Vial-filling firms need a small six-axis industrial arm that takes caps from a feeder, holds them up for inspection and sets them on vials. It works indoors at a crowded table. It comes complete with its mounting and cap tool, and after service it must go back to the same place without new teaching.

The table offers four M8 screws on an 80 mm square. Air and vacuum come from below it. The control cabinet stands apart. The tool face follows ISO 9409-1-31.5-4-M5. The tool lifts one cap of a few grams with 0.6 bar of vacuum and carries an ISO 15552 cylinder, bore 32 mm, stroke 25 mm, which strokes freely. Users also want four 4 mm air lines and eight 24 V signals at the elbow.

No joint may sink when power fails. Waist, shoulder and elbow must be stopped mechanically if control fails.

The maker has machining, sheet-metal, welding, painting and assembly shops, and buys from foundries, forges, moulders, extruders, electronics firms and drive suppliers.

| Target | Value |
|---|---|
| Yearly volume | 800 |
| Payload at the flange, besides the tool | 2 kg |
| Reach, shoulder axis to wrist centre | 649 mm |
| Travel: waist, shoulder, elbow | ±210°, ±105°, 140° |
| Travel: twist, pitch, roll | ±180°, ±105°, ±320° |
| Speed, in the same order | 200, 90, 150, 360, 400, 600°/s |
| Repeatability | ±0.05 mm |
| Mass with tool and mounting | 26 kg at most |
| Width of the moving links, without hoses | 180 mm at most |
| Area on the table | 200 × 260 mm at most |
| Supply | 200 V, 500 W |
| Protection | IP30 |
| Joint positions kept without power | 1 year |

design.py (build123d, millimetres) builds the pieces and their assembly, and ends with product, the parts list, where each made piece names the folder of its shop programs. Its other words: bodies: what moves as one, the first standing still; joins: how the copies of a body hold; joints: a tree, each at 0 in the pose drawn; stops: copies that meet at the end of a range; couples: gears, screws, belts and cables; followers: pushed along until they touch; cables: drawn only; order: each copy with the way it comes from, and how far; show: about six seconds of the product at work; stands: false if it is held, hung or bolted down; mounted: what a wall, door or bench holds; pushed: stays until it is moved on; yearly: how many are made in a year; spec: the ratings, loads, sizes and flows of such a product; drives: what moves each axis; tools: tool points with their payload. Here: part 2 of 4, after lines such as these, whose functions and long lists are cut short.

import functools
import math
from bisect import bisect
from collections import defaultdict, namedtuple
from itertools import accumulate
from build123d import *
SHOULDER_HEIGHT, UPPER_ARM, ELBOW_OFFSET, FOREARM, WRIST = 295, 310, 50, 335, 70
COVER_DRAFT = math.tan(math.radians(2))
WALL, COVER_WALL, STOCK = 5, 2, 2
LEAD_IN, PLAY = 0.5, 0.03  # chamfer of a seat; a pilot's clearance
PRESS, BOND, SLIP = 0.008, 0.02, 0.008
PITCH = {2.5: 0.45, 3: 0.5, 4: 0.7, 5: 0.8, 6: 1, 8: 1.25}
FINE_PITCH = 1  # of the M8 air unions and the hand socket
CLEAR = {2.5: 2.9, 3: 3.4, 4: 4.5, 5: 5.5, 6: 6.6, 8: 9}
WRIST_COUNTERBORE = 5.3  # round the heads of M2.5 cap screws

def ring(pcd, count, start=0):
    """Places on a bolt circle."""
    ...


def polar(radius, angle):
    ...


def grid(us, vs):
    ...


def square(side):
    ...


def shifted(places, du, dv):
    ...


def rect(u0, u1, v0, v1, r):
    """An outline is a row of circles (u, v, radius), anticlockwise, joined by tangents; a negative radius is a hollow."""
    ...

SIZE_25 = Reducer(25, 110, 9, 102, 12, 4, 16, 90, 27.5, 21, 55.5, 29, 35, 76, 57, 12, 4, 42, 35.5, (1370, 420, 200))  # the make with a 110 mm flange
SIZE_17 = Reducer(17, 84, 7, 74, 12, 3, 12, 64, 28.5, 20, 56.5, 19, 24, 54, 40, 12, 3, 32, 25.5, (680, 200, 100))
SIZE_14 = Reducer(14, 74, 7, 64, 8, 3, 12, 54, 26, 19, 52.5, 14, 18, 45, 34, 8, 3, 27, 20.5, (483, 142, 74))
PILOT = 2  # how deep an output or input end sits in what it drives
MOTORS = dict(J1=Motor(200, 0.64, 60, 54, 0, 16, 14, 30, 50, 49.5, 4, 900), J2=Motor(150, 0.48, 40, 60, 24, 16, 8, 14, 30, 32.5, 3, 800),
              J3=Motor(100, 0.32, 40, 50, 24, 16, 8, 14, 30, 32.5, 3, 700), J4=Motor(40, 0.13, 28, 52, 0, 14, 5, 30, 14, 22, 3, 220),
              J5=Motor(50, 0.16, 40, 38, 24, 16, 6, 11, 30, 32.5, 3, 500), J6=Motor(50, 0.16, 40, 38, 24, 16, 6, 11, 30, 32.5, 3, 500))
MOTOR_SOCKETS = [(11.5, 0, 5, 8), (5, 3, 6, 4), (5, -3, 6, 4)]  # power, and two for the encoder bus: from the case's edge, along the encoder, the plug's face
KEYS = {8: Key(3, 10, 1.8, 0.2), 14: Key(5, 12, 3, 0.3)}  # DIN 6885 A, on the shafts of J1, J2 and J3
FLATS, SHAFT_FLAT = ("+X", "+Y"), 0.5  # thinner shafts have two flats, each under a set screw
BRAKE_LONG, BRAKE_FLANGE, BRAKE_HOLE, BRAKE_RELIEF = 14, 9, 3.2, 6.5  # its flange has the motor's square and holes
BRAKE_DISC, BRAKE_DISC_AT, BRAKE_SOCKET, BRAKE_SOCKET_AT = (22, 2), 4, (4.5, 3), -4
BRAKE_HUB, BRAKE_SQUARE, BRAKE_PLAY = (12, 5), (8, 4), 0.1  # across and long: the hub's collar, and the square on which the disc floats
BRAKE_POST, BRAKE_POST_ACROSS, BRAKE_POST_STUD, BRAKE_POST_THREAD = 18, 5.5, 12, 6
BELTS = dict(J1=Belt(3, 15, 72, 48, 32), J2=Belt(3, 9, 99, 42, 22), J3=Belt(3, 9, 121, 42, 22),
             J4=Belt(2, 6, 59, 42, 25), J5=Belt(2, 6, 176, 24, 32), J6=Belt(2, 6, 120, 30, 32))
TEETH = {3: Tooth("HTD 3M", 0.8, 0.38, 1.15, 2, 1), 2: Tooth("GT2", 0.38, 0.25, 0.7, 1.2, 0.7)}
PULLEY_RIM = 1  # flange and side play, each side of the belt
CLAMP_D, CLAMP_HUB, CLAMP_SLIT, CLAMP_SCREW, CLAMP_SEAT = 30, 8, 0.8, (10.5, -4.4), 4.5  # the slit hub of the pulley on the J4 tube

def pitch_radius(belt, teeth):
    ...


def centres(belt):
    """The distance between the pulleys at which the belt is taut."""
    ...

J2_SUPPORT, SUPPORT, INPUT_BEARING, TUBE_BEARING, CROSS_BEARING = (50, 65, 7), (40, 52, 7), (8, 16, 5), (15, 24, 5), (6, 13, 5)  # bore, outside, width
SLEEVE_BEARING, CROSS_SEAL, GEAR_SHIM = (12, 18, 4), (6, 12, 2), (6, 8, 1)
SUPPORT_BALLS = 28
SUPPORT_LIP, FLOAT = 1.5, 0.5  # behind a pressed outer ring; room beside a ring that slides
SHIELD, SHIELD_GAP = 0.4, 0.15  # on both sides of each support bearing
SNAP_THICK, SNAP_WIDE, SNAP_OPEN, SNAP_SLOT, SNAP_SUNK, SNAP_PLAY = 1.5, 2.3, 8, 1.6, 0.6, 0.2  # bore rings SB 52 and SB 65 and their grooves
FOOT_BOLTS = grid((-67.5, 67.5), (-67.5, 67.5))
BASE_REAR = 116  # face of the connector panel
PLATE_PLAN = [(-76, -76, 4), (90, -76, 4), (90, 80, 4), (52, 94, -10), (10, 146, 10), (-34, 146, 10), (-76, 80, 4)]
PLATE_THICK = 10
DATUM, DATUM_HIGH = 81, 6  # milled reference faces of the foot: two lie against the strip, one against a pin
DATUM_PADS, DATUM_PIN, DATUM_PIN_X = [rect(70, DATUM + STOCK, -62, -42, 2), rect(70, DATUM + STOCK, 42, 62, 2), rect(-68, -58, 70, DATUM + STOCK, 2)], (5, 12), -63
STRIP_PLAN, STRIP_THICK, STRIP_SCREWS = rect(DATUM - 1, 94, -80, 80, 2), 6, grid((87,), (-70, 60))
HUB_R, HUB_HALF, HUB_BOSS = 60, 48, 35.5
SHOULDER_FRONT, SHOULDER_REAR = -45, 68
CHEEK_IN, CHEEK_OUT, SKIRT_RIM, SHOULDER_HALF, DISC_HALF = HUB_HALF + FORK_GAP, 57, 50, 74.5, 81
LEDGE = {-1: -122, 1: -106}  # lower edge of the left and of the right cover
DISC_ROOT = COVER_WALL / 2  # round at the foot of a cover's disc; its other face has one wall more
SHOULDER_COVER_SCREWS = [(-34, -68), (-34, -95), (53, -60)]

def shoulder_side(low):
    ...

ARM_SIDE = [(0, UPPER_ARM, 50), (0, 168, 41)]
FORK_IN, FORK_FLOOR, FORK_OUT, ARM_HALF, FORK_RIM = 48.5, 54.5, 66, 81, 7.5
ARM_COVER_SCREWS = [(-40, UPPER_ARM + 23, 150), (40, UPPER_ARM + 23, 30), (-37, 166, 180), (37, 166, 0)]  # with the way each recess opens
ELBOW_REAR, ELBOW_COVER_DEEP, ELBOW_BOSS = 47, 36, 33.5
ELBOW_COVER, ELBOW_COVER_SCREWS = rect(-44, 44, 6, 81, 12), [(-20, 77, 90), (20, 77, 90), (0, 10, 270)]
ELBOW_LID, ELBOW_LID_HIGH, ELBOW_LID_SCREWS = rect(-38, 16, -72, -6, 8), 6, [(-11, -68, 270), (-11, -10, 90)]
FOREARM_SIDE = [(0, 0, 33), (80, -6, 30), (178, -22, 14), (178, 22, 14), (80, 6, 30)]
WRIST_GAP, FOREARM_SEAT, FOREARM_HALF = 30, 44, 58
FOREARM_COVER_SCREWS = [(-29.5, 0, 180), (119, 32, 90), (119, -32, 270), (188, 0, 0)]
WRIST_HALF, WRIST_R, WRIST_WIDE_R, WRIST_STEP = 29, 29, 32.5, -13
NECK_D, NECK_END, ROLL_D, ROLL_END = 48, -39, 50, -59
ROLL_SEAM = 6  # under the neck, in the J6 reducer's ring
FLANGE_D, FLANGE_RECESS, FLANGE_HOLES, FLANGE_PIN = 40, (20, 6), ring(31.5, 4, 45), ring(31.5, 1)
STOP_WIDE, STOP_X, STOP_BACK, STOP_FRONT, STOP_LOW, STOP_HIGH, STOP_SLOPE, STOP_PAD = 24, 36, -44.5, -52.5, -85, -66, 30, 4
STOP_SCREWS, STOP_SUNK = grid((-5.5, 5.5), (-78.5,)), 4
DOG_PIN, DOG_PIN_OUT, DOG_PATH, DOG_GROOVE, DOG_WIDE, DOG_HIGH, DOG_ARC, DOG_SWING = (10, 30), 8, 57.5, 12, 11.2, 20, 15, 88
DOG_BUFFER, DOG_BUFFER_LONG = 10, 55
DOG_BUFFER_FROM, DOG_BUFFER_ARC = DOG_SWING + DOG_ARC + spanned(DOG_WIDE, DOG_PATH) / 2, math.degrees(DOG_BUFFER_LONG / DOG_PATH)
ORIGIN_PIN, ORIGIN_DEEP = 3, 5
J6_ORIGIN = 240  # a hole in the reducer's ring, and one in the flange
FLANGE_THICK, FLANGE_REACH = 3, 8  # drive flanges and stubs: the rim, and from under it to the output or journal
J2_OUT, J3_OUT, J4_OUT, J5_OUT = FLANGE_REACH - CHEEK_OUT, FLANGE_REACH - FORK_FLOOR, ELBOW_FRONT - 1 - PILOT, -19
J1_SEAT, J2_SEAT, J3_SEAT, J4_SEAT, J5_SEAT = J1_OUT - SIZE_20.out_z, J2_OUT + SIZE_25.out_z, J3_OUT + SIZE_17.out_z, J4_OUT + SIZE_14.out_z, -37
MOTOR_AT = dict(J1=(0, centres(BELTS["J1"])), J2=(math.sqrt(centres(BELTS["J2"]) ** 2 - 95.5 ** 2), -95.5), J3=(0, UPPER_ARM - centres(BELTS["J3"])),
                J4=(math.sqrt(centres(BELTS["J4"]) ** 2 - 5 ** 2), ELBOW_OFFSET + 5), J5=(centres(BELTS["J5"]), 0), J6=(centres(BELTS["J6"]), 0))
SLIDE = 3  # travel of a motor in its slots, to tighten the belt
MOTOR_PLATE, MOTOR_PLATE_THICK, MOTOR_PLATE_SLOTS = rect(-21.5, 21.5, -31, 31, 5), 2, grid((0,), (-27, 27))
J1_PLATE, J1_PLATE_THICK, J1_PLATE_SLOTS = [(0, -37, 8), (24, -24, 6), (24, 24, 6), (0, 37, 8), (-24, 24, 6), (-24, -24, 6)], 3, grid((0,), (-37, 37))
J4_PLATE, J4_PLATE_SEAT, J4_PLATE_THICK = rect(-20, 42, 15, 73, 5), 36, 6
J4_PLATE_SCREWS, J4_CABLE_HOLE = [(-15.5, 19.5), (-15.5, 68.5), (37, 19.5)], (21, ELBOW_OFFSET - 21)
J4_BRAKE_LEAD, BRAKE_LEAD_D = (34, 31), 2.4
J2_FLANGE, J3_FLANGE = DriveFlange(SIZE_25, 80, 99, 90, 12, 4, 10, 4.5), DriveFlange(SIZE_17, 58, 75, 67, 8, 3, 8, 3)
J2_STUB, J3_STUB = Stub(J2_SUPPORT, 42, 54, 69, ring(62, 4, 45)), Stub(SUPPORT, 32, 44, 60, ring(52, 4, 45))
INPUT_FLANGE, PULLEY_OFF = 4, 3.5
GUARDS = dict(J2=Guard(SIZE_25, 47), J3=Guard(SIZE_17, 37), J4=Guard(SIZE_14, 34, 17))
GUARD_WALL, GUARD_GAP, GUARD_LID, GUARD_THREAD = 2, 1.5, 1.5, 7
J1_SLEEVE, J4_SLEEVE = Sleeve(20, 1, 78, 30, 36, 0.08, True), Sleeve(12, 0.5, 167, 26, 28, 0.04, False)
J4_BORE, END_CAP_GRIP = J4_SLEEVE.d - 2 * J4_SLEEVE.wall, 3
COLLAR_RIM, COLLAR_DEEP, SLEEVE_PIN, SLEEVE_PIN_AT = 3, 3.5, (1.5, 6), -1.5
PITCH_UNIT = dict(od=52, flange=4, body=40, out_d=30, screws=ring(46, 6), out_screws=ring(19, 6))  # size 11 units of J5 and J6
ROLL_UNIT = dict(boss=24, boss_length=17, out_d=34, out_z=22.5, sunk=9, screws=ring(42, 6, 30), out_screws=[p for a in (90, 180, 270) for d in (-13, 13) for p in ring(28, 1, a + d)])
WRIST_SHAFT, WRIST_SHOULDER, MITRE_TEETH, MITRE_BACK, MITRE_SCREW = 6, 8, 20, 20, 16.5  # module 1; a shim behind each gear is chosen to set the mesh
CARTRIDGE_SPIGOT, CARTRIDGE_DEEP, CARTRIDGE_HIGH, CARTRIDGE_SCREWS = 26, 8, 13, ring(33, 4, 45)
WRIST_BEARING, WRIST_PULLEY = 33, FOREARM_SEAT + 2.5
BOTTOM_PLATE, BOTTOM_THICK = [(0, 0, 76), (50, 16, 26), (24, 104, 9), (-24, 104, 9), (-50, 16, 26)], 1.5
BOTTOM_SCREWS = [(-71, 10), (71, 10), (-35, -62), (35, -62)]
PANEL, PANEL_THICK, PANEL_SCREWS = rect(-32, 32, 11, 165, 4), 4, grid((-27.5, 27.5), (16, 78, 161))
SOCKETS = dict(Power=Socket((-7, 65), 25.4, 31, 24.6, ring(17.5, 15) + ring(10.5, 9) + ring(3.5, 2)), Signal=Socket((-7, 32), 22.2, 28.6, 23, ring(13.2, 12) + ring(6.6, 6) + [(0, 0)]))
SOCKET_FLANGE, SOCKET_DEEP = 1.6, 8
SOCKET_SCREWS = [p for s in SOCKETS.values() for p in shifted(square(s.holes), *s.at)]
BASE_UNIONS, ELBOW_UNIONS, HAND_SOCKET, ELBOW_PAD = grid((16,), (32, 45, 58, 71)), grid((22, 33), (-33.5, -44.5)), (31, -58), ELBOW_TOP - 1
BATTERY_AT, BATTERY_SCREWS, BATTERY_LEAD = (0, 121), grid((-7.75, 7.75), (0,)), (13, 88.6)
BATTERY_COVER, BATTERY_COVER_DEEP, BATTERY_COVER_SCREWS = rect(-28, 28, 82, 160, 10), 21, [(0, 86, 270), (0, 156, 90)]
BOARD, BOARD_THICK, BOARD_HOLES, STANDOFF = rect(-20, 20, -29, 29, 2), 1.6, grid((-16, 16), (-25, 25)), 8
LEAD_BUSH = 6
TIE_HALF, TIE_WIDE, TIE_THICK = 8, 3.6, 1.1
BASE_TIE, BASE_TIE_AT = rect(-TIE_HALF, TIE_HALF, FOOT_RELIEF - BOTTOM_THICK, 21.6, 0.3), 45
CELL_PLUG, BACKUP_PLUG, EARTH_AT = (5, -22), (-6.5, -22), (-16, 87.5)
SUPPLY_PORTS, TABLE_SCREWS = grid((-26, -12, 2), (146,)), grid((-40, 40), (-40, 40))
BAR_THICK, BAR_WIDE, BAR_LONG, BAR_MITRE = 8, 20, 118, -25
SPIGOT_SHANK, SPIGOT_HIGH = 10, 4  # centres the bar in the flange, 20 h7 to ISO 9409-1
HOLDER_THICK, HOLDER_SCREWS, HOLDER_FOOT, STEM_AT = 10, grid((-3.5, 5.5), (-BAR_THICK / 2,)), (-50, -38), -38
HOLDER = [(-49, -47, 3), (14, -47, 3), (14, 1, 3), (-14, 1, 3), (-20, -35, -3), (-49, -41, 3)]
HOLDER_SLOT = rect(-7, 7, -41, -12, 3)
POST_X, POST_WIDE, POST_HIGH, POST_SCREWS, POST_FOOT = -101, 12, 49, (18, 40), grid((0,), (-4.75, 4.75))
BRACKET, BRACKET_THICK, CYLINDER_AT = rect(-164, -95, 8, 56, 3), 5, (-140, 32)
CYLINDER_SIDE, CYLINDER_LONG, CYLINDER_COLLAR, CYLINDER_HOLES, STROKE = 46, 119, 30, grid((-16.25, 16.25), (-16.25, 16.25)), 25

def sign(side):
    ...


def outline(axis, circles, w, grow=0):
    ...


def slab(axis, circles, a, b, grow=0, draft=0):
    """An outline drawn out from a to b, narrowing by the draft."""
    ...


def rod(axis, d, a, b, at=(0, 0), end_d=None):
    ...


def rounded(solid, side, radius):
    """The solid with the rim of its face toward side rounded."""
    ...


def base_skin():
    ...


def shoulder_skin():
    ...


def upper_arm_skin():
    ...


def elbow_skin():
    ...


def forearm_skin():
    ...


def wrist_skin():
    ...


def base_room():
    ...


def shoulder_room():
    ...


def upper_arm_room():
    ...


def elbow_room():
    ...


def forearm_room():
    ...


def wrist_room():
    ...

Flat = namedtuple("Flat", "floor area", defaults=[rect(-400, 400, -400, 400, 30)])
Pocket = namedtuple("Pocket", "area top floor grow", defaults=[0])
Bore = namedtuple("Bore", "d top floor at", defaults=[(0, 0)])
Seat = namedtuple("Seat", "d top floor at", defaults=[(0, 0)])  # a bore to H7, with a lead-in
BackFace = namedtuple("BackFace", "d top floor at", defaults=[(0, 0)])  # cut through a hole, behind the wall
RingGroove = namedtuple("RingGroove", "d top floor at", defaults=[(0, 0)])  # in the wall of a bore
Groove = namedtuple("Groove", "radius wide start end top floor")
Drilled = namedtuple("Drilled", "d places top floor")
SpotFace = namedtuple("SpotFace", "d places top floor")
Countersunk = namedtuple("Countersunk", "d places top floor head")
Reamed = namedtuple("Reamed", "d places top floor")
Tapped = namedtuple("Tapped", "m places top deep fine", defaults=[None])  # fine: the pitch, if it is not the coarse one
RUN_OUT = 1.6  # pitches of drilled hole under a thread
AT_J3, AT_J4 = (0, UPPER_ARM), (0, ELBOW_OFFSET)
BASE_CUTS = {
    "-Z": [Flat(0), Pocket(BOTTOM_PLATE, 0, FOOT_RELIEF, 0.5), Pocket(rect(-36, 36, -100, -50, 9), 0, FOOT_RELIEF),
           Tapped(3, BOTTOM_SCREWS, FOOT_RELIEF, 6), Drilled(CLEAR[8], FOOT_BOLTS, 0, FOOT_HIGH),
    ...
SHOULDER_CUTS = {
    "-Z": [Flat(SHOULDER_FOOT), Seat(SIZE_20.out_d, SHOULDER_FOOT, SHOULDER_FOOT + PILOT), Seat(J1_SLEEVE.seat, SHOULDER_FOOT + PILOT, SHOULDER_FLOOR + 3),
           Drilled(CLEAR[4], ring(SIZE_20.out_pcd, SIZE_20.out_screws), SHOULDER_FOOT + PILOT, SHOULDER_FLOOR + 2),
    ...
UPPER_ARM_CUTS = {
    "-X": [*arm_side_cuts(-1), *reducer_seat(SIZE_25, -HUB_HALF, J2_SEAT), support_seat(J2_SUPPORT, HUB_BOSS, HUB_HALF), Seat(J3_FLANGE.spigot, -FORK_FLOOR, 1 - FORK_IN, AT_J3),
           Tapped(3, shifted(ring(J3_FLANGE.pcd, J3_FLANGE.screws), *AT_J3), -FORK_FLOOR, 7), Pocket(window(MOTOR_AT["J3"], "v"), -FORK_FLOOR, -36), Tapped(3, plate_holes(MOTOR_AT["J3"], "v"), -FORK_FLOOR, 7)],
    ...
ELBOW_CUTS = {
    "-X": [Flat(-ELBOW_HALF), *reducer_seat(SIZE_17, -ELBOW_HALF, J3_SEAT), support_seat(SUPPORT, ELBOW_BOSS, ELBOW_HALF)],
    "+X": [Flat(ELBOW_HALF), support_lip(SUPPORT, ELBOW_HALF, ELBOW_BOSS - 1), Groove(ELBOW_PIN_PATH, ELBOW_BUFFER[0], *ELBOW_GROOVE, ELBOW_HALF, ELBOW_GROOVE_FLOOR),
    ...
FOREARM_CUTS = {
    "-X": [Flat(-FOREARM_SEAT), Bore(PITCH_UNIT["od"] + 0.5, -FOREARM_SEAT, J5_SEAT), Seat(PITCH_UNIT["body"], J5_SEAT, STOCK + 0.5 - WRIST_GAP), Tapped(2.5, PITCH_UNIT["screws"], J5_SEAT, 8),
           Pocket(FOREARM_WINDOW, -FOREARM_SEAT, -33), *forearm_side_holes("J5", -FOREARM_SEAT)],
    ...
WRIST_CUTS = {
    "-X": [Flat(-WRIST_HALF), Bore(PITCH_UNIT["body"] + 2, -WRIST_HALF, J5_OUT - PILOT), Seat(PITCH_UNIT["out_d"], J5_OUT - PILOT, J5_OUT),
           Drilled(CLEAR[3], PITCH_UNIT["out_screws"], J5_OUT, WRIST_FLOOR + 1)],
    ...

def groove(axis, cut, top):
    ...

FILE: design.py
def removed(side, cut):
    """The metal that one cut takes away."""
    axis, up = side[-1], sign(side)
    if isinstance(cut, Flat):
        return [slab(axis, cut.area, cut.floor, cut.floor + 10 * up)]
    above = cut.top + up
    if isinstance(cut, Pocket):
        return [slab(axis, cut.area, cut.floor, above, cut.grow)]
    if isinstance(cut, Groove):
        return [groove(axis, cut, above)]
    if isinstance(cut, Seat):
        return [rod(axis, cut.d, cut.floor, above, cut.at) + rod(axis, cut.d, cut.top - up * LEAD_IN, cut.top, cut.at, cut.d + 2 * LEAD_IN)]
    if isinstance(cut, (Bore, BackFace, RingGroove)):
        return [rod(axis, cut.d, cut.floor, above if isinstance(cut, Bore) else cut.top, cut.at)]
    if isinstance(cut, Countersunk):
        return [rod(axis, cut.d, cut.floor, above, p) + rod(axis, cut.d, cut.top - up * (cut.head - cut.d) / 2, cut.top, p, cut.head) for p in cut.places]
    if isinstance(cut, Tapped):
        end, pitch = cut.top - up * cut.deep, cut.fine or PITCH[cut.m]
        return [rod(axis, cut.m, cut.top, end, p) + rod(axis, cut.m - pitch, end, end - up * RUN_OUT * pitch, p) for p in cut.places]
    if isinstance(cut, Reamed):
        return [rod(axis, cut.d, cut.floor - up * 0.5, above, p) + rod(axis, round(cut.d - 0.2, 1), cut.floor - up, cut.floor, p) for p in cut.places]
    return [rod(axis, cut.d, cut.floor, above, p) for p in cut.places]


def machine(cuts):
    """Takes the cuts off the part that is being built."""
    for side, features in cuts.items():
        for cut in features:
            add(removed(side, cut), mode=Mode.SUBTRACT)


def make_base():
    with BuildPart() as base:
        add(base_skin())
        add(base_room(), mode=Mode.SUBTRACT)
        machine(BASE_CUTS)
    return base.part


def make_shoulder():
    with BuildPart() as shoulder:
        add(shoulder_skin())
        add(shoulder_room(), mode=Mode.SUBTRACT)
        machine(SHOULDER_CUTS)
    return shoulder.part


def make_upper_arm():
    with BuildPart() as arm:
        add(upper_arm_skin())
        add(upper_arm_room(), mode=Mode.SUBTRACT)
        machine(UPPER_ARM_CUTS)
    return arm.part


def make_elbow_block():
    with BuildPart() as elbow:
        add(elbow_skin())
        add(elbow_room(), mode=Mode.SUBTRACT)
        machine(ELBOW_CUTS)
    return elbow.part


def make_forearm():
    with BuildPart() as forearm:
        add(forearm_skin())
        add(forearm_room(), mode=Mode.SUBTRACT)
        machine(FOREARM_CUTS)
    return forearm.part


def make_wrist_housing():
    with BuildPart() as wrist:
        add(wrist_skin())
        add(wrist_room(), mode=Mode.SUBTRACT)
        machine(WRIST_CUTS)
    return wrist.part


# ================================================================ moulded covers
Cover = namedtuple("Cover", "side rim outside inside")  # the two shapes that the mould's halves give
SCREW_WELL, COVER_FLOOR, COVER_HOLE = 6.4, 2, 3.8  # the recess for a screw's head, the plastic under it, and a hole that lets the cover grow


def cover_shapes(side, rim, seat, outside, inside, screws):
    """Sinks a well for each screw into the outside and stands its boss in the inside. A well at the edge opens outward."""
    axis, up = side[-1], sign(side)
    for u, v, *way in screws:
        r = SCREW_WELL / 2
        if way:
            slot = [(u, v, r), (u + 12 * math.cos(math.radians(way[0])), v + 12 * math.sin(math.radians(way[0])), r)]
            well = slab(axis, slot, seat + up * COVER_FLOOR, seat + up * 40, draft=-COVER_DRAFT / 2)
            boss = slab(axis, slot, seat - up * (seat == rim), seat + up * 40, 1.4, -COVER_DRAFT / 2)
        else:
            well = rod(axis, 2 * r, seat + up * COVER_FLOOR, seat + up * 40, (u, v), 2 * r + 1.3)
            boss = rod(axis, 2 * r + 2.8, seat, seat + up * 40, (u, v), 2 * r + 4.2)
        outside = outside - well - rod(axis, COVER_HOLE, seat, seat + up * 5, (u, v), COVER_HOLE + 0.2)
        inside = inside - boss
    return Cover(side, rim, outside, inside)


def hood(side, area, rim, top, edge, wall=0):
    """A drafted body with a rounded top, or the room inside its wall."""
    return rounded(slab(side[-1], area, rim, top - sign(side) * wall, -wall, COVER_DRAFT), side, edge - wall)


def plain_cover(side, area, rim, top, edge, screws):
    return cover_shapes(side, rim, rim, hood(side, area, rim, top, edge), hood(side, area, rim, top, edge, COVER_WALL), screws)


@functools.cache
def shoulder_cover(hand):
    side, area, shapes = "+X" if hand > 0 else "-X", shoulder_side(LEDGE[hand]), []
    for wall in (0, COVER_WALL):
        disc = rod("X", 2 * (HUB_R - 1.5 - 1.1 * wall), hand * (SHOULDER_HALF - 6), hand * (DISC_HALF - wall), end_d=2 * (HUB_R - 3 - wall))
        skirt, dome = hood(side, area, hand * SKIRT_RIM, hand * SHOULDER_HALF, 3, wall), rounded(disc, side, 4 - wall)
        body = skirt + dome
        shapes.append(body.fillet(DISC_ROOT + wall, new_edges(skirt, dome, combined=body)))
    cover = cover_shapes(side, hand * SKIRT_RIM, hand * CHEEK_OUT, *shapes, SHOULDER_COVER_SCREWS)
    notch = slab("X", rect(SHOULDER_FRONT + 1.6, SHOULDER_REAR - 1.6, LEDGE[hand] - 9, LEDGE[hand] + 7, 0.6), hand * SKIRT_RIM, hand * (CHEEK_OUT + 0.5), draft=1.6 * COVER_DRAFT)
    return cover._replace(inside=cover.inside + notch)  # the cheek rises through the lower wall


def arm_cover():
    return plain_cover("+X", ARM_SIDE, FORK_OUT, ARM_HALF, 9, ARM_COVER_SCREWS)


def forearm_cover():
    return plain_cover("+X", FOREARM_SIDE, FOREARM_SEAT, FOREARM_HALF, 7, FOREARM_COVER_SCREWS)


def elbow_cover():
    return plain_cover("+Y", ELBOW_COVER, ELBOW_REAR, ELBOW_REAR + ELBOW_COVER_DEEP, 10, ELBOW_COVER_SCREWS)


def elbow_lid():
    return plain_cover("+Z", ELBOW_LID, ELBOW_PAD, ELBOW_PAD + ELBOW_LID_HIGH, 3.5, ELBOW_LID_SCREWS)


def battery_cover():
    rim = BASE_REAR + PANEL_THICK
    return plain_cover("+Y", BATTERY_COVER, rim, rim + BATTERY_COVER_DEEP, 4, BATTERY_COVER_SCREWS)


def moulded(cover):
    with BuildPart() as shell:
        add(cover.outside)
        add(cover.inside, mode=Mode.SUBTRACT)
    return shell.part


def make_shoulder_belt_cover():
    return moulded(shoulder_cover(-1))


def make_shoulder_cable_cover():
    return moulded(shoulder_cover(1))


def make_arm_cover():
    return moulded(arm_cover())


def make_forearm_cover():
    return moulded(forearm_cover())


def make_elbow_cover():
    return moulded(elbow_cover())


def make_elbow_lid():
    return moulded(elbow_lid())


def make_battery_cover():
    return moulded(battery_cover())


# ================================================================ turned pieces, about z
Turned = namedtuple("Turned", "outside inside cuts neck", defaults=[(), {}, None])  # profiles of (diameter, z), what is drilled afterwards, and a groove (diameter, from, to)


def steps(start, *lands, hollow=False):
    """A profile of lands (diameter, where it ends), with a lead-in on each edge that stands out."""
    way, points = (-1 if hollow else 1), []
    near = [lands[0][0] - 4 * way, *(d for d, _ in lands), lands[-1][0] - 4 * way]
    for (d, end), before, after in zip(lands, near, near[2:]):
        first, second = (min(0.6, max(0, way * (d - other))) for other in (before, after))
        points += [(d - way * first, start), (d, start + 0.3 * bool(first)), (d, end - 0.3 * bool(second)), (d - way * second, end)]
        start = end
    return list(dict.fromkeys((round(d, 3), round(z, 3)) for d, z in points))


def drive_flange(f):
    """Ties a reducer's output to the cheek and carries the input shaft's bearing.."""
    r, face, seat = f.reducer, -FLANGE_REACH, FLANGE_THICK - 1
    screws = ring(r.out_pcd, r.out_screws)
    return Turned(steps(face - PILOT, (f.spigot - PLAY, 0), (f.od, FLANGE_THICK)),
                  steps(face - PILOT, (r.out_d, face), (r.shaft + 2, face + 2), (INPUT_BEARING[1] + SLIP, seat), (13, FLANGE_THICK), hollow=True),
                  {"+Z": [Drilled(CLEAR[f.m], ring(f.pcd, f.screws), FLANGE_THICK, 0), Drilled(CLEAR[r.out_m], screws, FLANGE_THICK, face),
                          SpotFace(2 * r.out_m, screws, FLANGE_THICK, FLANGE_THICK - f.sunk)]})


def keyway(shaft, middle, run_out=0):
    key = KEYS[shaft]
    half = (key.length - key.side) / 2
    return {"+X": [Pocket([(0, middle - half, key.side / 2), (0, middle + half + run_out, key.side / 2)], shaft / 2, shaft / 2 - key.sunk)]}


def flats(shaft, *stretches):
    return {side: [Pocket(rect(-8, 8, low, high, 2.8), shaft / 2, shaft / 2 - SHAFT_FLAT) for low, high in stretches] for side in FLATS}


def input_journal(r):
    """Where the bearing sits on an input shaft."""
    return r.length - 1 + FLANGE_REACH + FLANGE_THICK - 1 - FLOAT - INPUT_BEARING[2]


def input_shaft(r):
    """From the reducer's input end, at z = 0, back through its bore to the pulley.."""
    (d, _, wide), shoulder, pulley_wide = INPUT_BEARING, input_journal(r), BELTS["J2"].width + 2 * PULLEY_RIM
    middle = r.length - 1 + FLANGE_REACH + PULLEY_OFF + pulley_wide / 2
    return Turned(steps(-INPUT_FLANGE, (r.in_d, 0), (r.bore - PLAY, 6), (16, r.length - 2), (10, shoulder), (d + PRESS, shoulder + wide), (d - 0.01, middle + pulley_wide / 2 + 1.5)),
                  cuts={"-Z": [Drilled(CLEAR[3], ring(r.in_pcd, 6), -INPUT_FLANGE, 0)], **keyway(d, middle)})


def guard_high(g):
    """From the reducer's rear face to clear of the heads of the input's screws."""
    return g.reducer.length - 1 - g.reducer.out_z - g.reducer.depth + INPUT_FLANGE + 3 + GUARD_GAP


def guard_screws(g):
    return ring(g.room + 12, 3, 60)


def guard(g):
    bores = [(g.room, guard_high(g))] + [(g.outlet, guard_high(g) + GUARD_LID)] * bool(g.outlet)
    return Turned(steps(0, (g.room + 19, GUARD_WALL), (g.room + 2 * GUARD_WALL, bores[-1][1])), steps(0, *bores, hollow=True),
                  {"-Z": [Drilled(CLEAR[3], guard_screws(g), 0, GUARD_WALL)]})


def collar(sleeve):
    """Holds one end of a cable sleeve, in the middle of the spinning shaft round it.."""
    return Turned(steps(-COLLAR_DEEP, (sleeve.seat + 0.06, 0), (sleeve.rim, COLLAR_RIM)), steps(-COLLAR_DEEP, (sleeve.d - sleeve.tight, COLLAR_RIM), hollow=True),
                  {"+X": [Drilled(SLEEVE_PIN[0], [(0, SLEEVE_PIN_AT)], sleeve.seat / 2, 0)]} if sleeve.pinned else {})


def stub(s):
    """Slides into the support bearing from the right cheek, with room on both sides of its ring, and lets the harness through.."""
    end = -FLANGE_REACH - s.bearing[2] - 3
    return Turned(steps(end, (s.bearing[0] - SLIP, -FLANGE_REACH), (s.spigot - PLAY, 0), (s.od, FLANGE_THICK)),
                  [(s.bore + 3, end), (s.bore, end + 1.5), (s.bore, FLANGE_THICK - 3), (s.bore + 6, FLANGE_THICK)],
                  {"+Z": [Drilled(CLEAR[3], s.screws, FLANGE_THICK, 0)]})


J4_INPUT = J4_OUT - 1 + SIZE_14.length  # the input end of the J4 reducer
J4_BEARING = J4_PLATE_SEAT + J4_PLATE_THICK - TUBE_BEARING[2]
J4_PULLEY = J4_PLATE_SEAT + J4_PLATE_THICK + 1 + CLAMP_HUB
J4_SLEEVE_BEARING = J4_PULLEY + BELTS["J4"].width + 2 * PULLEY_RIM - SLEEVE_BEARING[2]  # in the pulley; it carries the sleeve's far end
J4_TUBE_LONG = J4_SLEEVE_BEARING - FLOAT - J4_INPUT
CROSS_INNER, CROSS_OUTER = WRIST_HALF - CARTRIDGE_DEEP, WRIST_HALF + CARTRIDGE_HIGH - 1 - CROSS_BEARING[2]  # the cross shaft's two bearings
FLANGE_BACK = -(WRIST + NECK_END - ROLL_UNIT["out_z"])
J4_NECK = (14.6, INPUT_FLANGE, INPUT_FLANGE + 8)  # room for the heads of the tube's screws, as they are driven
J4_TUBE = Turned(steps(-PILOT, (31, INPUT_FLANGE), (TUBE_BEARING[0] - SLIP, J4_TUBE_LONG)), steps(-PILOT, (SIZE_14.in_d, 0), (13, J4_TUBE_LONG), hollow=True),
                 {"-Z": [Drilled(CLEAR[3], ring(SIZE_14.in_pcd, 6), 0, INPUT_FLANGE)]}, J4_NECK)
CARTRIDGE_NOSE = CARTRIDGE_HIGH + CROSS_SEAL[2] + 0.5  # holds the seal between the gears' grease and the belt; the joint face takes liquid gasket
CARTRIDGE = Turned(steps(-CARTRIDGE_DEEP, (CARTRIDGE_SPIGOT - PLAY, 0), (SUPPORT[0] + 2 * PRESS, CARTRIDGE_HIGH - 2), (SUPPORT[0] + 3, CARTRIDGE_HIGH), (CROSS_SEAL[1] + 6, CARTRIDGE_NOSE)),
                   steps(-CARTRIDGE_DEEP, (CROSS_BEARING[1] + BOND, CARTRIDGE_HIGH - 1), (10, CARTRIDGE_HIGH), (CROSS_SEAL[1], CARTRIDGE_NOSE), hollow=True),
                   {"+Z": [Drilled(CLEAR[3], CARTRIDGE_SCREWS, CARTRIDGE_HIGH, 0)]})
CROSS_END = WRIST_PULLEY + BELTS["J6"].width + 2 * PULLEY_RIM
CROSS_SHAFT = Turned(steps(9, (WRIST_SHAFT - 0.01, CROSS_INNER), (WRIST_SHAFT + PRESS, CROSS_INNER + CROSS_BEARING[2]), (WRIST_SHOULDER, CROSS_OUTER),
                           (WRIST_SHAFT + PRESS, CROSS_OUTER + CROSS_BEARING[2]), (WRIST_SHAFT - 0.01, CROSS_END)),
                     cuts=flats(WRIST_SHAFT, (MITRE_SCREW - 3, MITRE_SCREW + 3), (WRIST_PULLEY + 1, CROSS_END - 1)))
TOOL_SPIGOT = Turned(steps(1 - BAR_THICK, (SPIGOT_SHANK + 0.03, 0), (FLANGE_RECESS[0] - 0.01, SPIGOT_HIGH)))
TOOL_FLANGE = Turned(steps(FLANGE_BACK - PILOT, (FLANGE_D - 0.02, 0)),
                     steps(FLANGE_BACK - PILOT, (ROLL_UNIT["out_d"], FLANGE_BACK), (14, -FLANGE_RECESS[1]), (FLANGE_RECESS[0], 0), hollow=True),
                     {"+Z": [Drilled(CLEAR[2.5], ROLL_UNIT["out_screws"], 0, FLANGE_BACK), SpotFace(WRIST_COUNTERBORE, ROLL_UNIT["out_screws"], 0, -3),
                             Tapped(5, FLANGE_HOLES, 0, 11), Reamed(5, FLANGE_PIN, 0, FLANGE_BACK - PILOT)],
                      "-Y": [SpotFace(ORIGIN_PIN, [(0, FLANGE_BACK / 2)], -FLANGE_D / 2, 2 - FLANGE_D / 2)]})


def turn(outside, inside=()):
    """Adds a round body to the part that is being built."""
    inside = inside or [(0, outside[0][1]), (0, outside[-1][1])]
    with BuildSketch(Plane.XZ) as half:
        Polygon(*[(d / 2, z) for d, z in [*outside, *inside[::-1]]], align=None)
    revolve(half.sketch, Axis.Z)


def turned(shape):
    with BuildPart() as piece:
        turn(shape.outside, shape.inside)
        if shape.neck:
            d, low, high = shape.neck
            add(rod("Z", 2 * d, low, high) - rod("Z", d, low, high), mode=Mode.SUBTRACT)
        machine(shape.cuts)
    return piece.part


def make_j2_drive_flange():
    return turned(drive_flange(J2_FLANGE))


def make_j3_drive_flange():
    return turned(drive_flange(J3_FLANGE))


def make_j2_input_shaft():
    return turned(input_shaft(SIZE_25))


def make_j3_input_shaft():
    return turned(input_shaft(SIZE_17))


def make_j4_input_tube():
    return turned(J4_TUBE)


def make_j2_input_guard():
    return turned(guard(GUARDS["J2"]))


def make_j3_input_guard():
    return turned(guard(GUARDS["J3"]))


def make_j4_input_guard():
    return turned(guard(GUARDS["J4"]))


def make_tool_spigot():
    return turned(TOOL_SPIGOT)


def make_j2_hollow_stub():
    return turned(stub(J2_STUB))


def make_hollow_stub():
    return turned(stub(J3_STUB))


def make_gear_cartridge():
    return turned(CARTRIDGE)


def make_cross_shaft():
    return turned(CROSS_SHAFT)


def make_tool_flange():
    return turned(TOOL_FLANGE)


def make_j1_sleeve_collar():
    return turned(collar(J1_SLEEVE))


def make_j4_sleeve_collar():
    return turned(collar(J4_SLEEVE))


def make_cable_sleeve(sleeve):
    with BuildPart() as tube:
        with BuildSketch():
            Circle(sleeve.d / 2)
            Circle(sleeve.d / 2 - sleeve.wall, mode=Mode.SUBTRACT)
        extrude(amount=-sleeve.length)
        with Locations((0, 0, -COLLAR_RIM)):
            machine(collar(sleeve).cuts)
    return tube.part


# ================================================================ flat pieces, on z = 0
Blank = namedtuple("Blank", "edge thick holes openings cuts", defaults=[(), (), {}])  # holes (u, v, diameter) and openings are cut with the edge


def holes(places, d):
    return [(u, v, d) for u, v, *_ in places]


def slots(places, wide):
    return [[(u - SLIDE / 2, v, wide / 2), (u + SLIDE / 2, v, wide / 2)] for u, v in places]


def motor_holes(motor):
    return square(motor.holes)


def motor_blank(edge, thick, motor, slot_places):
    return Blank(edge, thick, [(0, 0, motor.pilot + 0.3), *holes(motor_holes(motor), CLEAR[motor.m])], slots(slot_places, CLEAR[motor.m]))


def mitred(v):
    lean = math.radians(BAR_MITRE)
    return 0.5 / math.cos(lean) - BAR_LONG - v * math.tan(lean), v, 0.5


MOTOR_BLANK = motor_blank(MOTOR_PLATE, MOTOR_PLATE_THICK, MOTORS["J2"], MOTOR_PLATE_SLOTS)
J1_MOTOR_BLANK = motor_blank(J1_PLATE, J1_PLATE_THICK, MOTORS["J1"], J1_PLATE_SLOTS)
J4_MOTOR_SCREWS = shifted(motor_holes(MOTORS["J4"])[1:], *MOTOR_AT["J4"])  # a screw beside the belt, and the studs of the brake's two posts

J4_MOTOR_SCREW, *J4_BRAKE_POSTS = J4_MOTOR_SCREWS
J4_MOTOR_BLANK = Blank(J4_PLATE, J4_PLATE_THICK, [(*J4_CABLE_HOLE, J4_BORE), (*J4_BRAKE_LEAD, LEAD_BUSH), (*AT_J4, 21)], slots([MOTOR_AT["J4"]], MOTORS["J4"].pilot + 0.5), {"-Z": [
    Seat(TUBE_BEARING[1] - 2 * PRESS, 0, TUBE_BEARING[2], AT_J4), Drilled(CLEAR[3], J4_PLATE_SCREWS, 0, J4_PLATE_THICK),
    *(Pocket(slot, 0, J4_PLATE_THICK + 0.3) for slot in slots(J4_MOTOR_SCREWS, CLEAR[3] + 0.2))]})
BOARD_BLANK = Blank(BOARD, BOARD_THICK, holes(BOARD_HOLES, 3.2))
BOTTOM_BLANK = Blank(BOTTOM_PLATE, BOTTOM_THICK, holes(BOTTOM_SCREWS, CLEAR[3]), [shifted(rect(-1.1, 1.1, -2.6, 2.6, 0.5), x, BASE_TIE_AT) for x in (-TIE_HALF - 0.7, TIE_HALF + 0.7)])
PANEL_BLANK = Blank(PANEL, PANEL_THICK, [*holes(BASE_UNIONS, 8.3), (*BATTERY_LEAD, LEAD_BUSH), *((*s.at, s.shell + 0.4) for s in SOCKETS.values())], (),
                    {"+Z": [Tapped(3, SOCKET_SCREWS + shifted(BATTERY_SCREWS, *BATTERY_AT) + BATTERY_COVER_SCREWS, PANEL_THICK, PANEL_THICK + 1),
                            Tapped(4, [EARTH_AT], PANEL_THICK, PANEL_THICK + 1.4), Drilled(4.2, shifted(BOARD_HOLES, *BATTERY_AT), PANEL_THICK, 0),
                            Drilled(CLEAR[3], PANEL_SCREWS, PANEL_THICK, 0)]})
DATUM_PIN_AT = (DATUM_PIN_X, DATUM + DATUM_PIN[0] / 2)
PLATE_BLANK = Blank(PLATE_PLAN, PLATE_THICK, cuts={"+Z": [
    Tapped(8, FOOT_BOLTS, PLATE_THICK, PLATE_THICK + 2.5), Tapped(8, SUPPLY_PORTS, PLATE_THICK, PLATE_THICK + 2.5, FINE_PITCH),
    Tapped(5, STRIP_SCREWS, PLATE_THICK, PLATE_THICK + 1.6), Countersunk(CLEAR[8], TABLE_SCREWS, PLATE_THICK, 0, 18), Reamed(DATUM_PIN[0] - 0.02, [DATUM_PIN_AT], PLATE_THICK, 0)]})
STRIP_BLANK = Blank(STRIP_PLAN, STRIP_THICK, cuts={"+Z": [Drilled(CLEAR[5], STRIP_SCREWS, STRIP_THICK, 0)], "-X": [Flat(DATUM)]})
BAR_BLANK = Blank([(0, 0, FLANGE_D / 2), (-24, BAR_WIDE / 2 + 10, -10), mitred(BAR_WIDE / 2 - 0.5), mitred(0.5 - BAR_WIDE / 2), (-24, -BAR_WIDE / 2 - 10, -10)], BAR_THICK,
                  cuts={"-Z": [Drilled(CLEAR[5], FLANGE_HOLES, 0, BAR_THICK), Reamed(4.98, FLANGE_PIN, 0, BAR_THICK), Reamed(SPIGOT_SHANK, [(0, 0)], 0, BAR_THICK),
                               Drilled(CLEAR[4], shifted(POST_FOOT, POST_X, 0), 0, BAR_THICK), SpotFace(8, shifted(POST_FOOT, POST_X, 0), 0, 2)]})
HOLDER_BLANK = Blank(HOLDER, HOLDER_THICK, openings=[HOLDER_SLOT], cuts={"+Z": [Drilled(CLEAR[4], HOLDER_SCREWS, HOLDER_THICK, 0)],
                                                                       "-Y": [Drilled(6.2, [(STEM_AT, HOLDER_THICK / 2)], *HOLDER_FOOT)]})
BRACKET_BLANK = Blank(BRACKET, BRACKET_THICK, [(*CYLINDER_AT, CYLINDER_COLLAR + 0.3), *holes(shifted(CYLINDER_HOLES, *CYLINDER_AT), CLEAR[6]), *holes(grid((POST_X,), POST_SCREWS), CLEAR[4])])
BAR_END = Pos(-BAR_LONG, 0, BAR_THICK) * Rot(Z=BAR_MITRE)  # the bar's mitred end, at its upper face
BAR_END_CUTS = {"-X": [Tapped(4, HOLDER_SCREWS, 0, 7.5)]}
POST_CUTS = {"-Z": [Tapped(4, POST_FOOT, 0, 7.5)], "-Y": [Tapped(4, grid((0,), POST_SCREWS), -BAR_WIDE / 2, 7.5)]}


def cut_out(blank):
    """Adds a flat piece to the part that is being built."""
    with BuildSketch() as flat:
        add(Face(outline("Z", blank.edge, 0)))
        for opening in blank.openings:
            add(Face(outline("Z", opening, 0)), mode=Mode.SUBTRACT)
        for u, v, d in blank.holes:
            with Locations((u, v)):
                Circle(d / 2, mode=Mode.SUBTRACT)
    extrude(flat.sketch, blank.thick, dir=(0, 0, 1))
    machine(blank.cuts)


def flat_piece(blank):
    with BuildPart() as piece:
        cut_out(blank)
    return piece.part


def make_motor_plate():
    return flat_piece(MOTOR_BLANK)


def make_j1_motor_plate():
    return flat_piece(J1_MOTOR_BLANK)


def make_j4_motor_plate():
    return flat_piece(J4_MOTOR_BLANK)


def make_bottom_plate():
    return flat_piece(BOTTOM_BLANK)


def make_connector_panel():
    return flat_piece(PANEL_BLANK)


def make_mounting_plate():
    return flat_piece(PLATE_BLANK)


def make_locating_strip():
    return flat_piece(STRIP_BLANK)


def make_stem_holder():
    return flat_piece(HOLDER_BLANK)


def make_cylinder_bracket():
    return flat_piece(BRACKET_BLANK)


def make_battery_board():
    return flat_piece(BOARD_BLANK)


def make_tool_bar():
    with BuildPart() as bar:
        cut_out(BAR_BLANK)
        with Locations(BAR_END):
            machine(BAR_END_CUTS)
    return bar.part


def make_tool_post():
    with BuildPart() as post:
        with BuildSketch():
            Rectangle(POST_WIDE, BAR_WIDE)
        extrude(amount=POST_HIGH)
        machine(POST_CUTS)
    return post.part


STOP_FALL = (STOP_BACK - STOP_FRONT) * math.tan(math.radians(STOP_SLOPE))
STOP_PROFILE = [(STOP_FRONT, STOP_LOW), (STOP_BACK, STOP_LOW), (STOP_BACK, STOP_HIGH), (STOP_FRONT, STOP_HIGH - STOP_FALL)]
STOP_CUTS = {"-Y": [Drilled(CLEAR[4], STOP_SCREWS, STOP_FRONT, STOP_BACK), SpotFace(8, STOP_SCREWS, STOP_FRONT, STOP_FRONT + STOP_SUNK)]}


def make_stop_block():
    with BuildPart() as block:
        with BuildSketch(Plane.YZ):
            Polygon(*STOP_PROFILE, align=None)
        extrude(amount=STOP_WIDE / 2, both=True)
        machine(STOP_CUTS)
    return block.part


def make_j1_stop_slider():
    with BuildPart() as slider:
        with BuildSketch():
            SlotArc(Edge.make_circle(DOG_PATH, start_angle=90 - DOG_ARC, end_angle=90 + DOG_ARC), DOG_WIDE)
        extrude(amount=DOG_HIGH)
    return slider.part


STOP_PAD_BLANK = Blank(rect(-STOP_WIDE / 2, STOP_WIDE / 2, -4.5, 4.5, 1), STOP_PAD)


def make_stop_buffer():
    return flat_piece(STOP_PAD_BLANK)


# ================================================================ bought parts
UP, DOWN = (Align.CENTER, Align.CENTER, Align.MIN), (Align.CENTER, Align.CENTER, Align.MAX)
CAP_HEADS = {2.5: (4.5, 2), 3: (5.5, 2.5), 4: (7, 3), 5: (8.5, 4), 6: (10, 5), 8: (13, 6)}  # across, key


def sink(d, places, top, floor):
    add([rod("Z", d, top, floor, p) for p in places], mode=Mode.SUBTRACT)


def hexagon(across, low, high, mode=Mode.ADD):
    with BuildSketch(Plane.XY.offset(low)) as six:
        RegularPolygon(across / 2, 6, major_radius=False)
    extrude(six.sketch, high - low, mode=mode)


def make_cap_screw(m, length):
    head, key = CAP_HEADS[m]
    with BuildPart() as screw:
        turn([(0.77 * m, -length), (m, 0.12 * m - length), (m, 0), (head, 0), (head, 0.9 * m), (head - 0.17 * m, m)])
        hexagon(key, 0.45 * m, m, Mode.SUBTRACT)
    return screw.part


def make_button_screw(m, length):
    with BuildPart() as screw:
        turn([(0.77 * m, -length), (m, 0.12 * m - length), *[(d * m, z * m) for d, z in ((1, 0), (1.9, 0), (1.9, 0.08), (1.73, 0.22), (0.87, 0.55))]])
        hexagon((m + 1) / 2, 0.2 * m, 0.55 * m, Mode.SUBTRACT)
    return screw.part


def make_set_screw(m, length):
    with BuildPart() as screw:
        turn([(0.77 * m, -length), (m, 0.12 * m - length), (m, 0)])
        hexagon(m / 2, -0.4 * m, 0, Mode.SUBTRACT)
    return screw.part


def make_nut(m, across, high):
    with BuildPart() as nut:
        hexagon(across, 0, high)
        Hole(m / 2)
    return nut.part


def make_lock_nut():
    with BuildPart() as nut:
        hexagon(10, 0, 5.2)
        add(rod("Z", 9.4, 5.2, 7, end_d=8))
        Hole(3)
    return nut.part


def make_spring_pin(d, length):
    with BuildPart() as pin:
        Cylinder(d / 2, length, align=UP)
        Hole(0.3 * d)
        with Locations((0, -d / 2)):
            Box(0.18, d, length, align=UP, mode=Mode.SUBTRACT)
    return pin.part


def make_pin(d, length):
    with BuildPart() as pin:
        Cylinder(d / 2, length, align=UP)
        chamfer(pin.edges().filter_by(GeomType.CIRCLE), d / 10)
    return pin.part


def make_pull_dowel(d, length):
    with BuildPart() as pin:
        add(make_pin(d, length))
        sink(d / 2 + 1, [(0, 0)], length, length - d)  # the puller's thread
    return pin.part


def make_key(key):
    with BuildPart() as piece:
        with BuildSketch():
            SlotOverall(key.length, key.side)
        extrude(amount=key.side)
        chamfer(piece.faces().filter_by(Plane.XY).edges(), key.chamfer)
    return piece.part


def make_j1_stop_buffer():
    """A length of square bar, as it lies bent in its groove."""
    with BuildPart() as bar:
        with BuildSketch(Plane.XZ), Locations((DOG_PATH, DOG_BUFFER / 2)):
            Rectangle(DOG_BUFFER, DOG_BUFFER)
        revolve(axis=Axis.Z, revolution_arc=DOG_BUFFER_ARC)
    return bar.part


def make_lip_seal(bore, outside, wide):
    with BuildPart() as seal:
        turn([(outside + 0.1, 0), (outside + 0.1, wide)], [(outside - 2, 0), (outside - 2, wide - 0.8), (bore + 2, wide - 0.8), (bore + 0.8, 0.2), (bore - 0.2, 0.4), (bore + 1, wide)])
    return seal.part


def make_ring(bore, outside, wide):
    with BuildPart() as hoop:
        Cylinder(outside / 2, wide, align=UP)
        Hole(bore / 2)
    return hoop.part


def make_inner_ring(bore, outside, wide):
    return make_ring(bore, bore + 0.32 * (outside - bore), wide)


def make_outer_ring(bore, outside, wide):
    return make_ring(bore + 0.32 * (outside - bore) + 0.1, outside, wide)


def ball_row(bore, outside):
    """A thin section bearing's ball circle and ball."""
    return (bore + outside) / 2, (outside - bore) / 4


def make_thin_ring(bore, outside, wide, outer):
    pitch, ball = ball_row(bore, outside)
    low, high = (pitch + 0.6 * ball, outside) if outer else (bore, pitch - 0.6 * ball)
    with BuildPart() as race:
        with BuildSketch(Plane.XZ):
            with Locations(((low + high) / 4, wide / 2)):
                Rectangle((high - low) / 2, wide)
            chamfer(vertices(), 0.04 * wide)
            with Locations((pitch / 2, wide / 2)):
                Circle(0.52 * ball, mode=Mode.SUBTRACT)
            if outer:
                with Locations(*grid((pitch / 2 + SHIELD_GAP,), (1.5 * SHIELD, wide - 1.5 * SHIELD))):
                    Rectangle(0.6 * ball, SHIELD)
        revolve(axis=Axis.Z)
    return race.part


def make_thin_balls(bore, outside, wide):
    pitch, ball = ball_row(bore, outside)
    with BuildPart() as balls:
        with BuildSketch(Plane.XZ), Locations((pitch / 2, wide / 2 + 0.2 * ball)):  # the cage
            Rectangle(0.35 * ball, 0.8 * ball)
        revolve(axis=Axis.Z)
        with Locations((0, 0, wide / 2)), PolarLocations(pitch / 2, SUPPORT_BALLS):
            Sphere(ball / 2)
    return balls.part


def make_snap_ring(bore):
    with BuildPart() as clip:
        with BuildSketch():
            Circle(bore / 2 + SNAP_SUNK)
            Circle(bore / 2 + SNAP_SUNK - SNAP_WIDE, mode=Mode.SUBTRACT)
            Rectangle(SNAP_OPEN, bore, align=(Align.CENTER, Align.MIN), mode=Mode.SUBTRACT)
        extrude(amount=SNAP_THICK)
    return clip.part


def make_reducer_housing(r, rear_holes=()):
    with BuildPart() as housing:
        turn(steps(-r.depth, (r.body - 0.02, 0), (r.od, r.flange), (r.body, r.out_z - PILOT - 0.6)))
        sink(r.m + 0.5, ring(r.pcd, r.screws), r.flange, 0)
        sink(r.out_d + 0.1, [(0, 0)], r.out_z, 2)  # the output turns in here, on its rollers
        if rear_holes:
            sink(3, rear_holes, -r.depth, GUARD_THREAD - r.depth)
        Hole(r.shaft / 2 + 0.05)
    return housing.part


def make_reducer_output(r):
    with BuildPart() as output:
        turn(steps(2.1, (r.out_d - 0.02, r.out_z)))
        sink(r.out_m, ring(r.out_pcd, r.out_screws), r.out_z, r.out_z - 1.7 * r.out_m)
        sink(r.shaft + 5, [(0, 0)], r.out_z, r.out_z - 1)  # seat of the shaft's seal
        Hole(r.shaft / 2 + 0.05)
    return output.part


def make_reducer_input(r):
    low = r.out_z + 1 - r.length
    with BuildPart() as shaft:
        turn(steps(low, (r.in_d - 0.02, -r.depth - 0.1), (r.shaft, r.out_z + 1)), steps(low, (r.bore, r.out_z + 1), hollow=True))
        sink(3, ring(r.in_pcd, 6), low, low + 5)
    return shaft.part


def make_pitch_reducer_housing():
    unit, face = PITCH_UNIT, J5_OUT - J5_SEAT
    with BuildPart() as housing:
        turn(steps(-8, (18, -unit["flange"]), (unit["od"], 0), (unit["body"] - 0.02, face - PILOT - 1)),
             steps(-8, (WRIST_SHOULDER + 0.1, 0.9), (27.2, 6.1), (unit["out_d"] + 0.1, face - PILOT - 1), hollow=True))
        sink(CLEAR[2.5], unit["screws"], 0, -unit["flange"])
    return housing.part


def make_roll_reducer_housing():
    unit, high = ROLL_UNIT, NECK_END - ROLL_END
    with BuildPart() as housing:
        turn(steps(-unit["boss_length"], (unit["boss"] - 0.02, 0), (ROLL_D, ROLL_SEAM), (ROLL_D - 0.6, ROLL_SEAM + 0.2), (ROLL_D, high)),
             steps(-unit["boss_length"], (WRIST_SHOULDER + 0.1, 0.9), (27.2, 6.1), (unit["out_d"] + 0.1, high), hollow=True))
        sink(CLEAR[2.5], unit["screws"], high, 0)
        sink(WRIST_COUNTERBORE, unit["screws"], high, high - unit["sunk"])
        with Locations(Rot(Z=-J6_ORIGIN)):
            add(rod("X", ORIGIN_PIN, ROLL_D / 2 - 3, ROLL_D / 2, (0, high / 2)), mode=Mode.SUBTRACT)
    return housing.part


def make_wrist_reducer_output(unit, face, m):
    with BuildPart() as output:
        turn(steps(6.2, (unit["out_d"] - 0.02, face)))
        sink(m, unit["out_screws"], face, face - 5.5)
    return output.part


def make_wrist_reducer_input(reach, shoulder):
    with BuildPart() as shaft:
        turn(steps(-reach, (WRIST_SHAFT - 0.01, -shoulder), (WRIST_SHOULDER, 1), (27, 6)))  # the wave generator is on its end
        machine(flats(WRIST_SHAFT, (-reach - 1, -shoulder - 0.5)))
    return shaft.part


def motor_case(motor, top, length):
    add(slab("Z", rect(*[-motor.square / 2, motor.square / 2] * 2, motor.square / 8), top, top - length))


def make_motor_stator(motor):
    with BuildPart() as stator:
        motor_case(motor, 0, motor.stator)
        Cylinder(motor.pilot / 2, 2, align=UP)
        sink(motor.square / 2 + 1, [(0, 0)], -9, 5 - motor.stator)
        sink(motor.m, motor_holes(motor), 0, -7)
        Hole(motor.shaft / 2 + 0.04)
    return stator.part


def make_motor_rotor(motor):
    with BuildPart() as rotor:
        turn(steps(-motor.stator - motor.brake - 4, (motor.shaft - 0.01, 5.2 - motor.stator), (motor.square / 2, -9.2), (motor.shaft - 0.01, motor.shaft_length)))
        machine(keyway(motor.shaft, 4 + KEYS[motor.shaft].length / 2, motor.shaft_length) if motor.shaft in KEYS else flats(motor.shaft, (3, motor.shaft_length + 1)))
    return rotor.part


def make_motor_brake(motor):
    with BuildPart() as brake:
        motor_case(motor, -motor.stator, motor.brake)
        sink(motor.shaft + 0.4, [(0, 0)], 0, -200)
    return brake.part


def motor_socket(motor, k):
    """Where one of the motor's keyed plugs goes in, facing +x."""
    inward, along, *_ = MOTOR_SOCKETS[k]
    return motor.square / 2, motor.square / 2 - inward, along - motor.stator - motor.brake - motor.encoder / 2


def make_motor_encoder(motor):
    top = -motor.stator - motor.brake
    with BuildPart() as encoder:
        add(rounded(rod("Z", 0.85 * motor.square, top, top - motor.encoder), "-Z", 2))
        add(slab("Z", rect(0, motor.square / 2 - 2, motor.square / 2 - 15, motor.square / 2 - 1.5, 1.5), top, top - motor.encoder + 1.5))  # terminal box
        for k, (*_, wide, high) in enumerate(MOTOR_SOCKETS):
            with Locations(motor_socket(motor, k)):
                Box(3, wide, high, align=(Align.MAX, Align.CENTER, Align.CENTER))
        sink(motor.shaft + 0.4, [(0, 0)], top, top - 5)
    return encoder.part


def make_j4_brake_body():
    motor, (disc, thick) = MOTORS["J4"], BRAKE_DISC
    with BuildPart() as body:
        motor_case(motor, BRAKE_FLANGE, BRAKE_FLANGE)
        add(rounded(rod("Z", motor.square - 1, BRAKE_FLANGE, BRAKE_LONG), "+Z", 1))
        sink(BRAKE_RELIEF, motor_holes(motor), BRAKE_LONG, BRAKE_FLANGE)
        sink(BRAKE_HOLE, motor_holes(motor), BRAKE_FLANGE, 0)
        sink(disc + 1, [(0, 0)], BRAKE_DISC_AT, BRAKE_DISC_AT + thick)
        Hole(BRAKE_HUB[0] / 2 + 1)
        with Locations((motor.square / 2, BRAKE_SOCKET_AT, BRAKE_FLANGE / 2)):
            Box(2, *BRAKE_SOCKET)
    return body.part


def make_j4_brake_disc():
    (d, thick), side = BRAKE_DISC, BRAKE_SQUARE[0] + BRAKE_PLAY
    with BuildPart() as disc:
        with BuildSketch(Plane.XY.offset(BRAKE_DISC_AT)):
            Circle(d / 2)
            Rectangle(side, side, mode=Mode.SUBTRACT)
        extrude(amount=thick)
    return disc.part


def make_j4_brake_hub():
    (d, wide), (side, long) = BRAKE_HUB, BRAKE_SQUARE
    with BuildPart() as hub:
        Box(side, side, wide + long, align=UP)
        chamfer(hub.edges().group_by(Axis.Z)[-1], LEAD_IN)
        Cylinder(d / 2, wide, align=UP)
        add([rod(flat[-1], 3, 0, d, (0, wide / 2)) for flat in FLATS], mode=Mode.SUBTRACT)
        Hole(MOTORS["J4"].shaft / 2)
    return hub.part


def make_j4_brake_post():
    with BuildPart() as post:
        turn(steps(-BRAKE_POST_STUD, (3, 1)))
        hexagon(BRAKE_POST_ACROSS, 0, BRAKE_POST)
        sink(3, [(0, 0)], BRAKE_POST, BRAKE_POST - BRAKE_POST_THREAD)
    return post.part


def belt_point(belt, s, h):
    """The point s along the loop, clockwise from the top of the driven pulley, and h outside the pitch line."""
    r1, r2, c = pitch_radius(belt, belt.driven), pitch_radius(belt, belt.driver), centres(belt)
    a = math.asin((r1 - r2) / c)
    run, wrap = c * math.cos(a), r2 * (math.pi - 2 * a)
    if s < run:
        return (r1 + h) * math.sin(a) + s * math.cos(a), (r1 + h) * math.cos(a) - s * math.sin(a)
    if s < run + wrap:
        t = math.pi / 2 - a - (s - run) / r2
        return c + (r2 + h) * math.cos(t), (r2 + h) * math.sin(t)
    s -= run + wrap
    if s < run:
        return c + (r2 + h) * math.sin(a) - s * math.cos(a), -(r2 + h) * math.cos(a) - s * math.sin(a)
    t = a - math.pi / 2 - (s - run) / r1
    return (r1 + h) * math.cos(t), (r1 + h) * math.sin(t)


def groove_angle(belt, driver):
    """How a pulley is turned so that its grooves take the belt's teeth."""
    teeth = [belt_point(belt, (k + 0.5) * belt.pitch, 0) for k in range(belt.teeth)]
    x, y = max(teeth) if driver else min(teeth)
    return math.degrees(math.atan2(y, x - driver * centres(belt)))


def make_belt(belt):
    t = TEETH[belt.pitch]
    tooth = [(-t.root / 2, 0), (-t.tip / 2, t.depth), (t.tip / 2, t.depth), (t.root / 2, 0)]
    inside = [belt_point(belt, (k + 0.5) * belt.pitch + s, -t.land - h) for k in range(belt.teeth) for s, h in tooth]
    back = [(0, 0, pitch_radius(belt, belt.driven)), (centres(belt), 0, pitch_radius(belt, belt.driver))]
    with BuildPart() as loop:
        extrude(Face(outline("Z", back, 0, t.back), [Wire.make_polygon(inside)]), belt.width, dir=(0, 0, 1))
    return loop.part


def toothed_drum(belt, teeth):
    """Adds a pulley's toothed body to the part that is being built, and gives its radius and width."""
    t, wide = TEETH[belt.pitch], belt.width + 2 * PULLEY_RIM
    r = pitch_radius(belt, teeth) - t.land - 0.02
    gap = [(-t.root / 2 - 0.05, 0), (-t.tip / 2 - 0.12, t.depth + 0.05), (t.tip / 2 + 0.12, t.depth + 0.05), (t.root / 2 + 0.05, 0)]
    with BuildSketch() as rim:
        Polygon(*[polar(r - h, 360 * k / teeth + math.degrees(s / r)) for k in range(teeth) for s, h in gap], align=None)
    extrude(rim.sketch, wide)
    return r, wide


def screw_sides(bore):
    """Where a hub has its set screws: one over a key, or one on each flat."""
    return FLATS[:1] if bore in KEYS else FLATS


def make_pulley(belt, teeth, bore, reducer=None):
    """A flanged pulley with its set screws between the teeth, or drilled for a reducer's input end."""
    with BuildPart() as pulley:
        r, wide = toothed_drum(belt, teeth)
        add([rod("Z", 2 * r + 2.6, a, b) for a, b in ((0, 0.7), (wide - 0.7, wide))])
        if reducer:
            add(rod("Z", reducer.in_d + 4, wide, wide + PILOT))
            sink(reducer.in_d, [(0, 0)], wide + PILOT, wide)
            sink(reducer.in_d - 0.5, [(0, 0)], 0, 1)
            sink(CLEAR[3], ring(reducer.in_pcd, 6), wide, 0)
        else:
            add([rod(side[-1], 3, 0, r + 1, (0, wide / 2)) for side in screw_sides(bore)], mode=Mode.SUBTRACT)
        if key := KEYS.get(bore):
            Box(bore / 2 - key.sunk + key.side + 0.2, key.side, wide, align=(Align.MIN, Align.CENTER, Align.MIN), mode=Mode.SUBTRACT)
        Hole(bore / 2)
    return pulley.part


def make_clamp_pulley(belt):
    """It has no flanges, so the belt slides on. Its slit hub grips the thin tube all round, and its end holds the sleeve's bearing."""
    with BuildPart() as pulley:
        _, wide = toothed_drum(belt, belt.driven)
        Cylinder(CLAMP_D / 2 - 3, CLAMP_SLIT, align=DOWN)
        add(rod("Z", CLAMP_D, -CLAMP_HUB, -CLAMP_SLIT))
        Box(CLAMP_D, CLAMP_SLIT, CLAMP_HUB, align=(Align.MIN, Align.CENTER, Align.MAX), mode=Mode.SUBTRACT)
        Box(CLAMP_D, CLAMP_D, CLAMP_SLIT, align=(Align.CENTER, Align.MIN, Align.MAX), mode=Mode.SUBTRACT)
        add([rod("Y", d, start, end, CLAMP_SCREW) for d, start, end in ((3, 0, -CLAMP_D), (CLEAR[3], 0, CLAMP_D), (5.8, CLAMP_SEAT, CLAMP_D))], mode=Mode.SUBTRACT)
        sink(SLEEVE_BEARING[1] + BOND, [(0, 0)], wide, wide - SLEEVE_BEARING[2])
        Hole(TUBE_BEARING[0] / 2)
    return pulley.part


def make_mitre_gear():
    """Module 1, straight teeth; the apex of the pitch cone is the origin."""
    r, lean, toe = MITRE_TEETH / 2, math.sqrt(0.5), 0.7
    flank = [(-1.6, 0.98), (-0.8, 0.91), (0, 0.74), (0.5, 0.55), (1, 0.3)]  # height over the pitch cone, half thickness
    heel = [Vector(r + h * lean, side * half, r - h * lean) for side in (1, -1) for h, half in flank[::side]]
    root = (2 * (r - 1.25 * lean), r + 1.25 * lean)
    tooth = Solid.make_loft([Wire.make_polygon([p * f for p in heel]) for f in (1, toe)], ruled=True)
    with BuildPart() as gear:
        turn([(root[0] * toe - 0.2, root[1] * toe - 0.12), (root[0] + 0.2, root[1] + 0.12), (16, 12.2), (16, MITRE_BACK)])
        with PolarLocations(0, MITRE_TEETH):
            add(tooth)
        add([rod(side[-1], 3, 0, 9, (0, MITRE_SCREW)) for side in FLATS], mode=Mode.SUBTRACT)
        sink(WRIST_SHAFT, [(0, 0)], 0, MITRE_BACK)
    return gear.part


def make_machine_socket(s):
    with BuildPart() as socket:
        add([slab("Z", rect(*[-s.flange / 2, s.flange / 2] * 2, 3), 0, SOCKET_FLANGE), rod("Z", s.shell, -SOCKET_DEEP, 13)])
        with PolarLocations(0, 3):
            add(rod("X", 2, 0, s.shell / 2 + 1, (0, 10)))  # bayonet pins
        sink(s.shell - 3, [(0, 0)], 13, 4)
        add([rod("Z", 1, 4, 10, p) for p in s.contacts])
        add(slab("Z", rect(-1.2, 1.2, s.shell / 2 - 2.5, s.shell / 2 - 1, 0.4), 4, 13))  # key
        sink(3.1, square(s.holes), SOCKET_FLANGE, 0)
    return socket.part
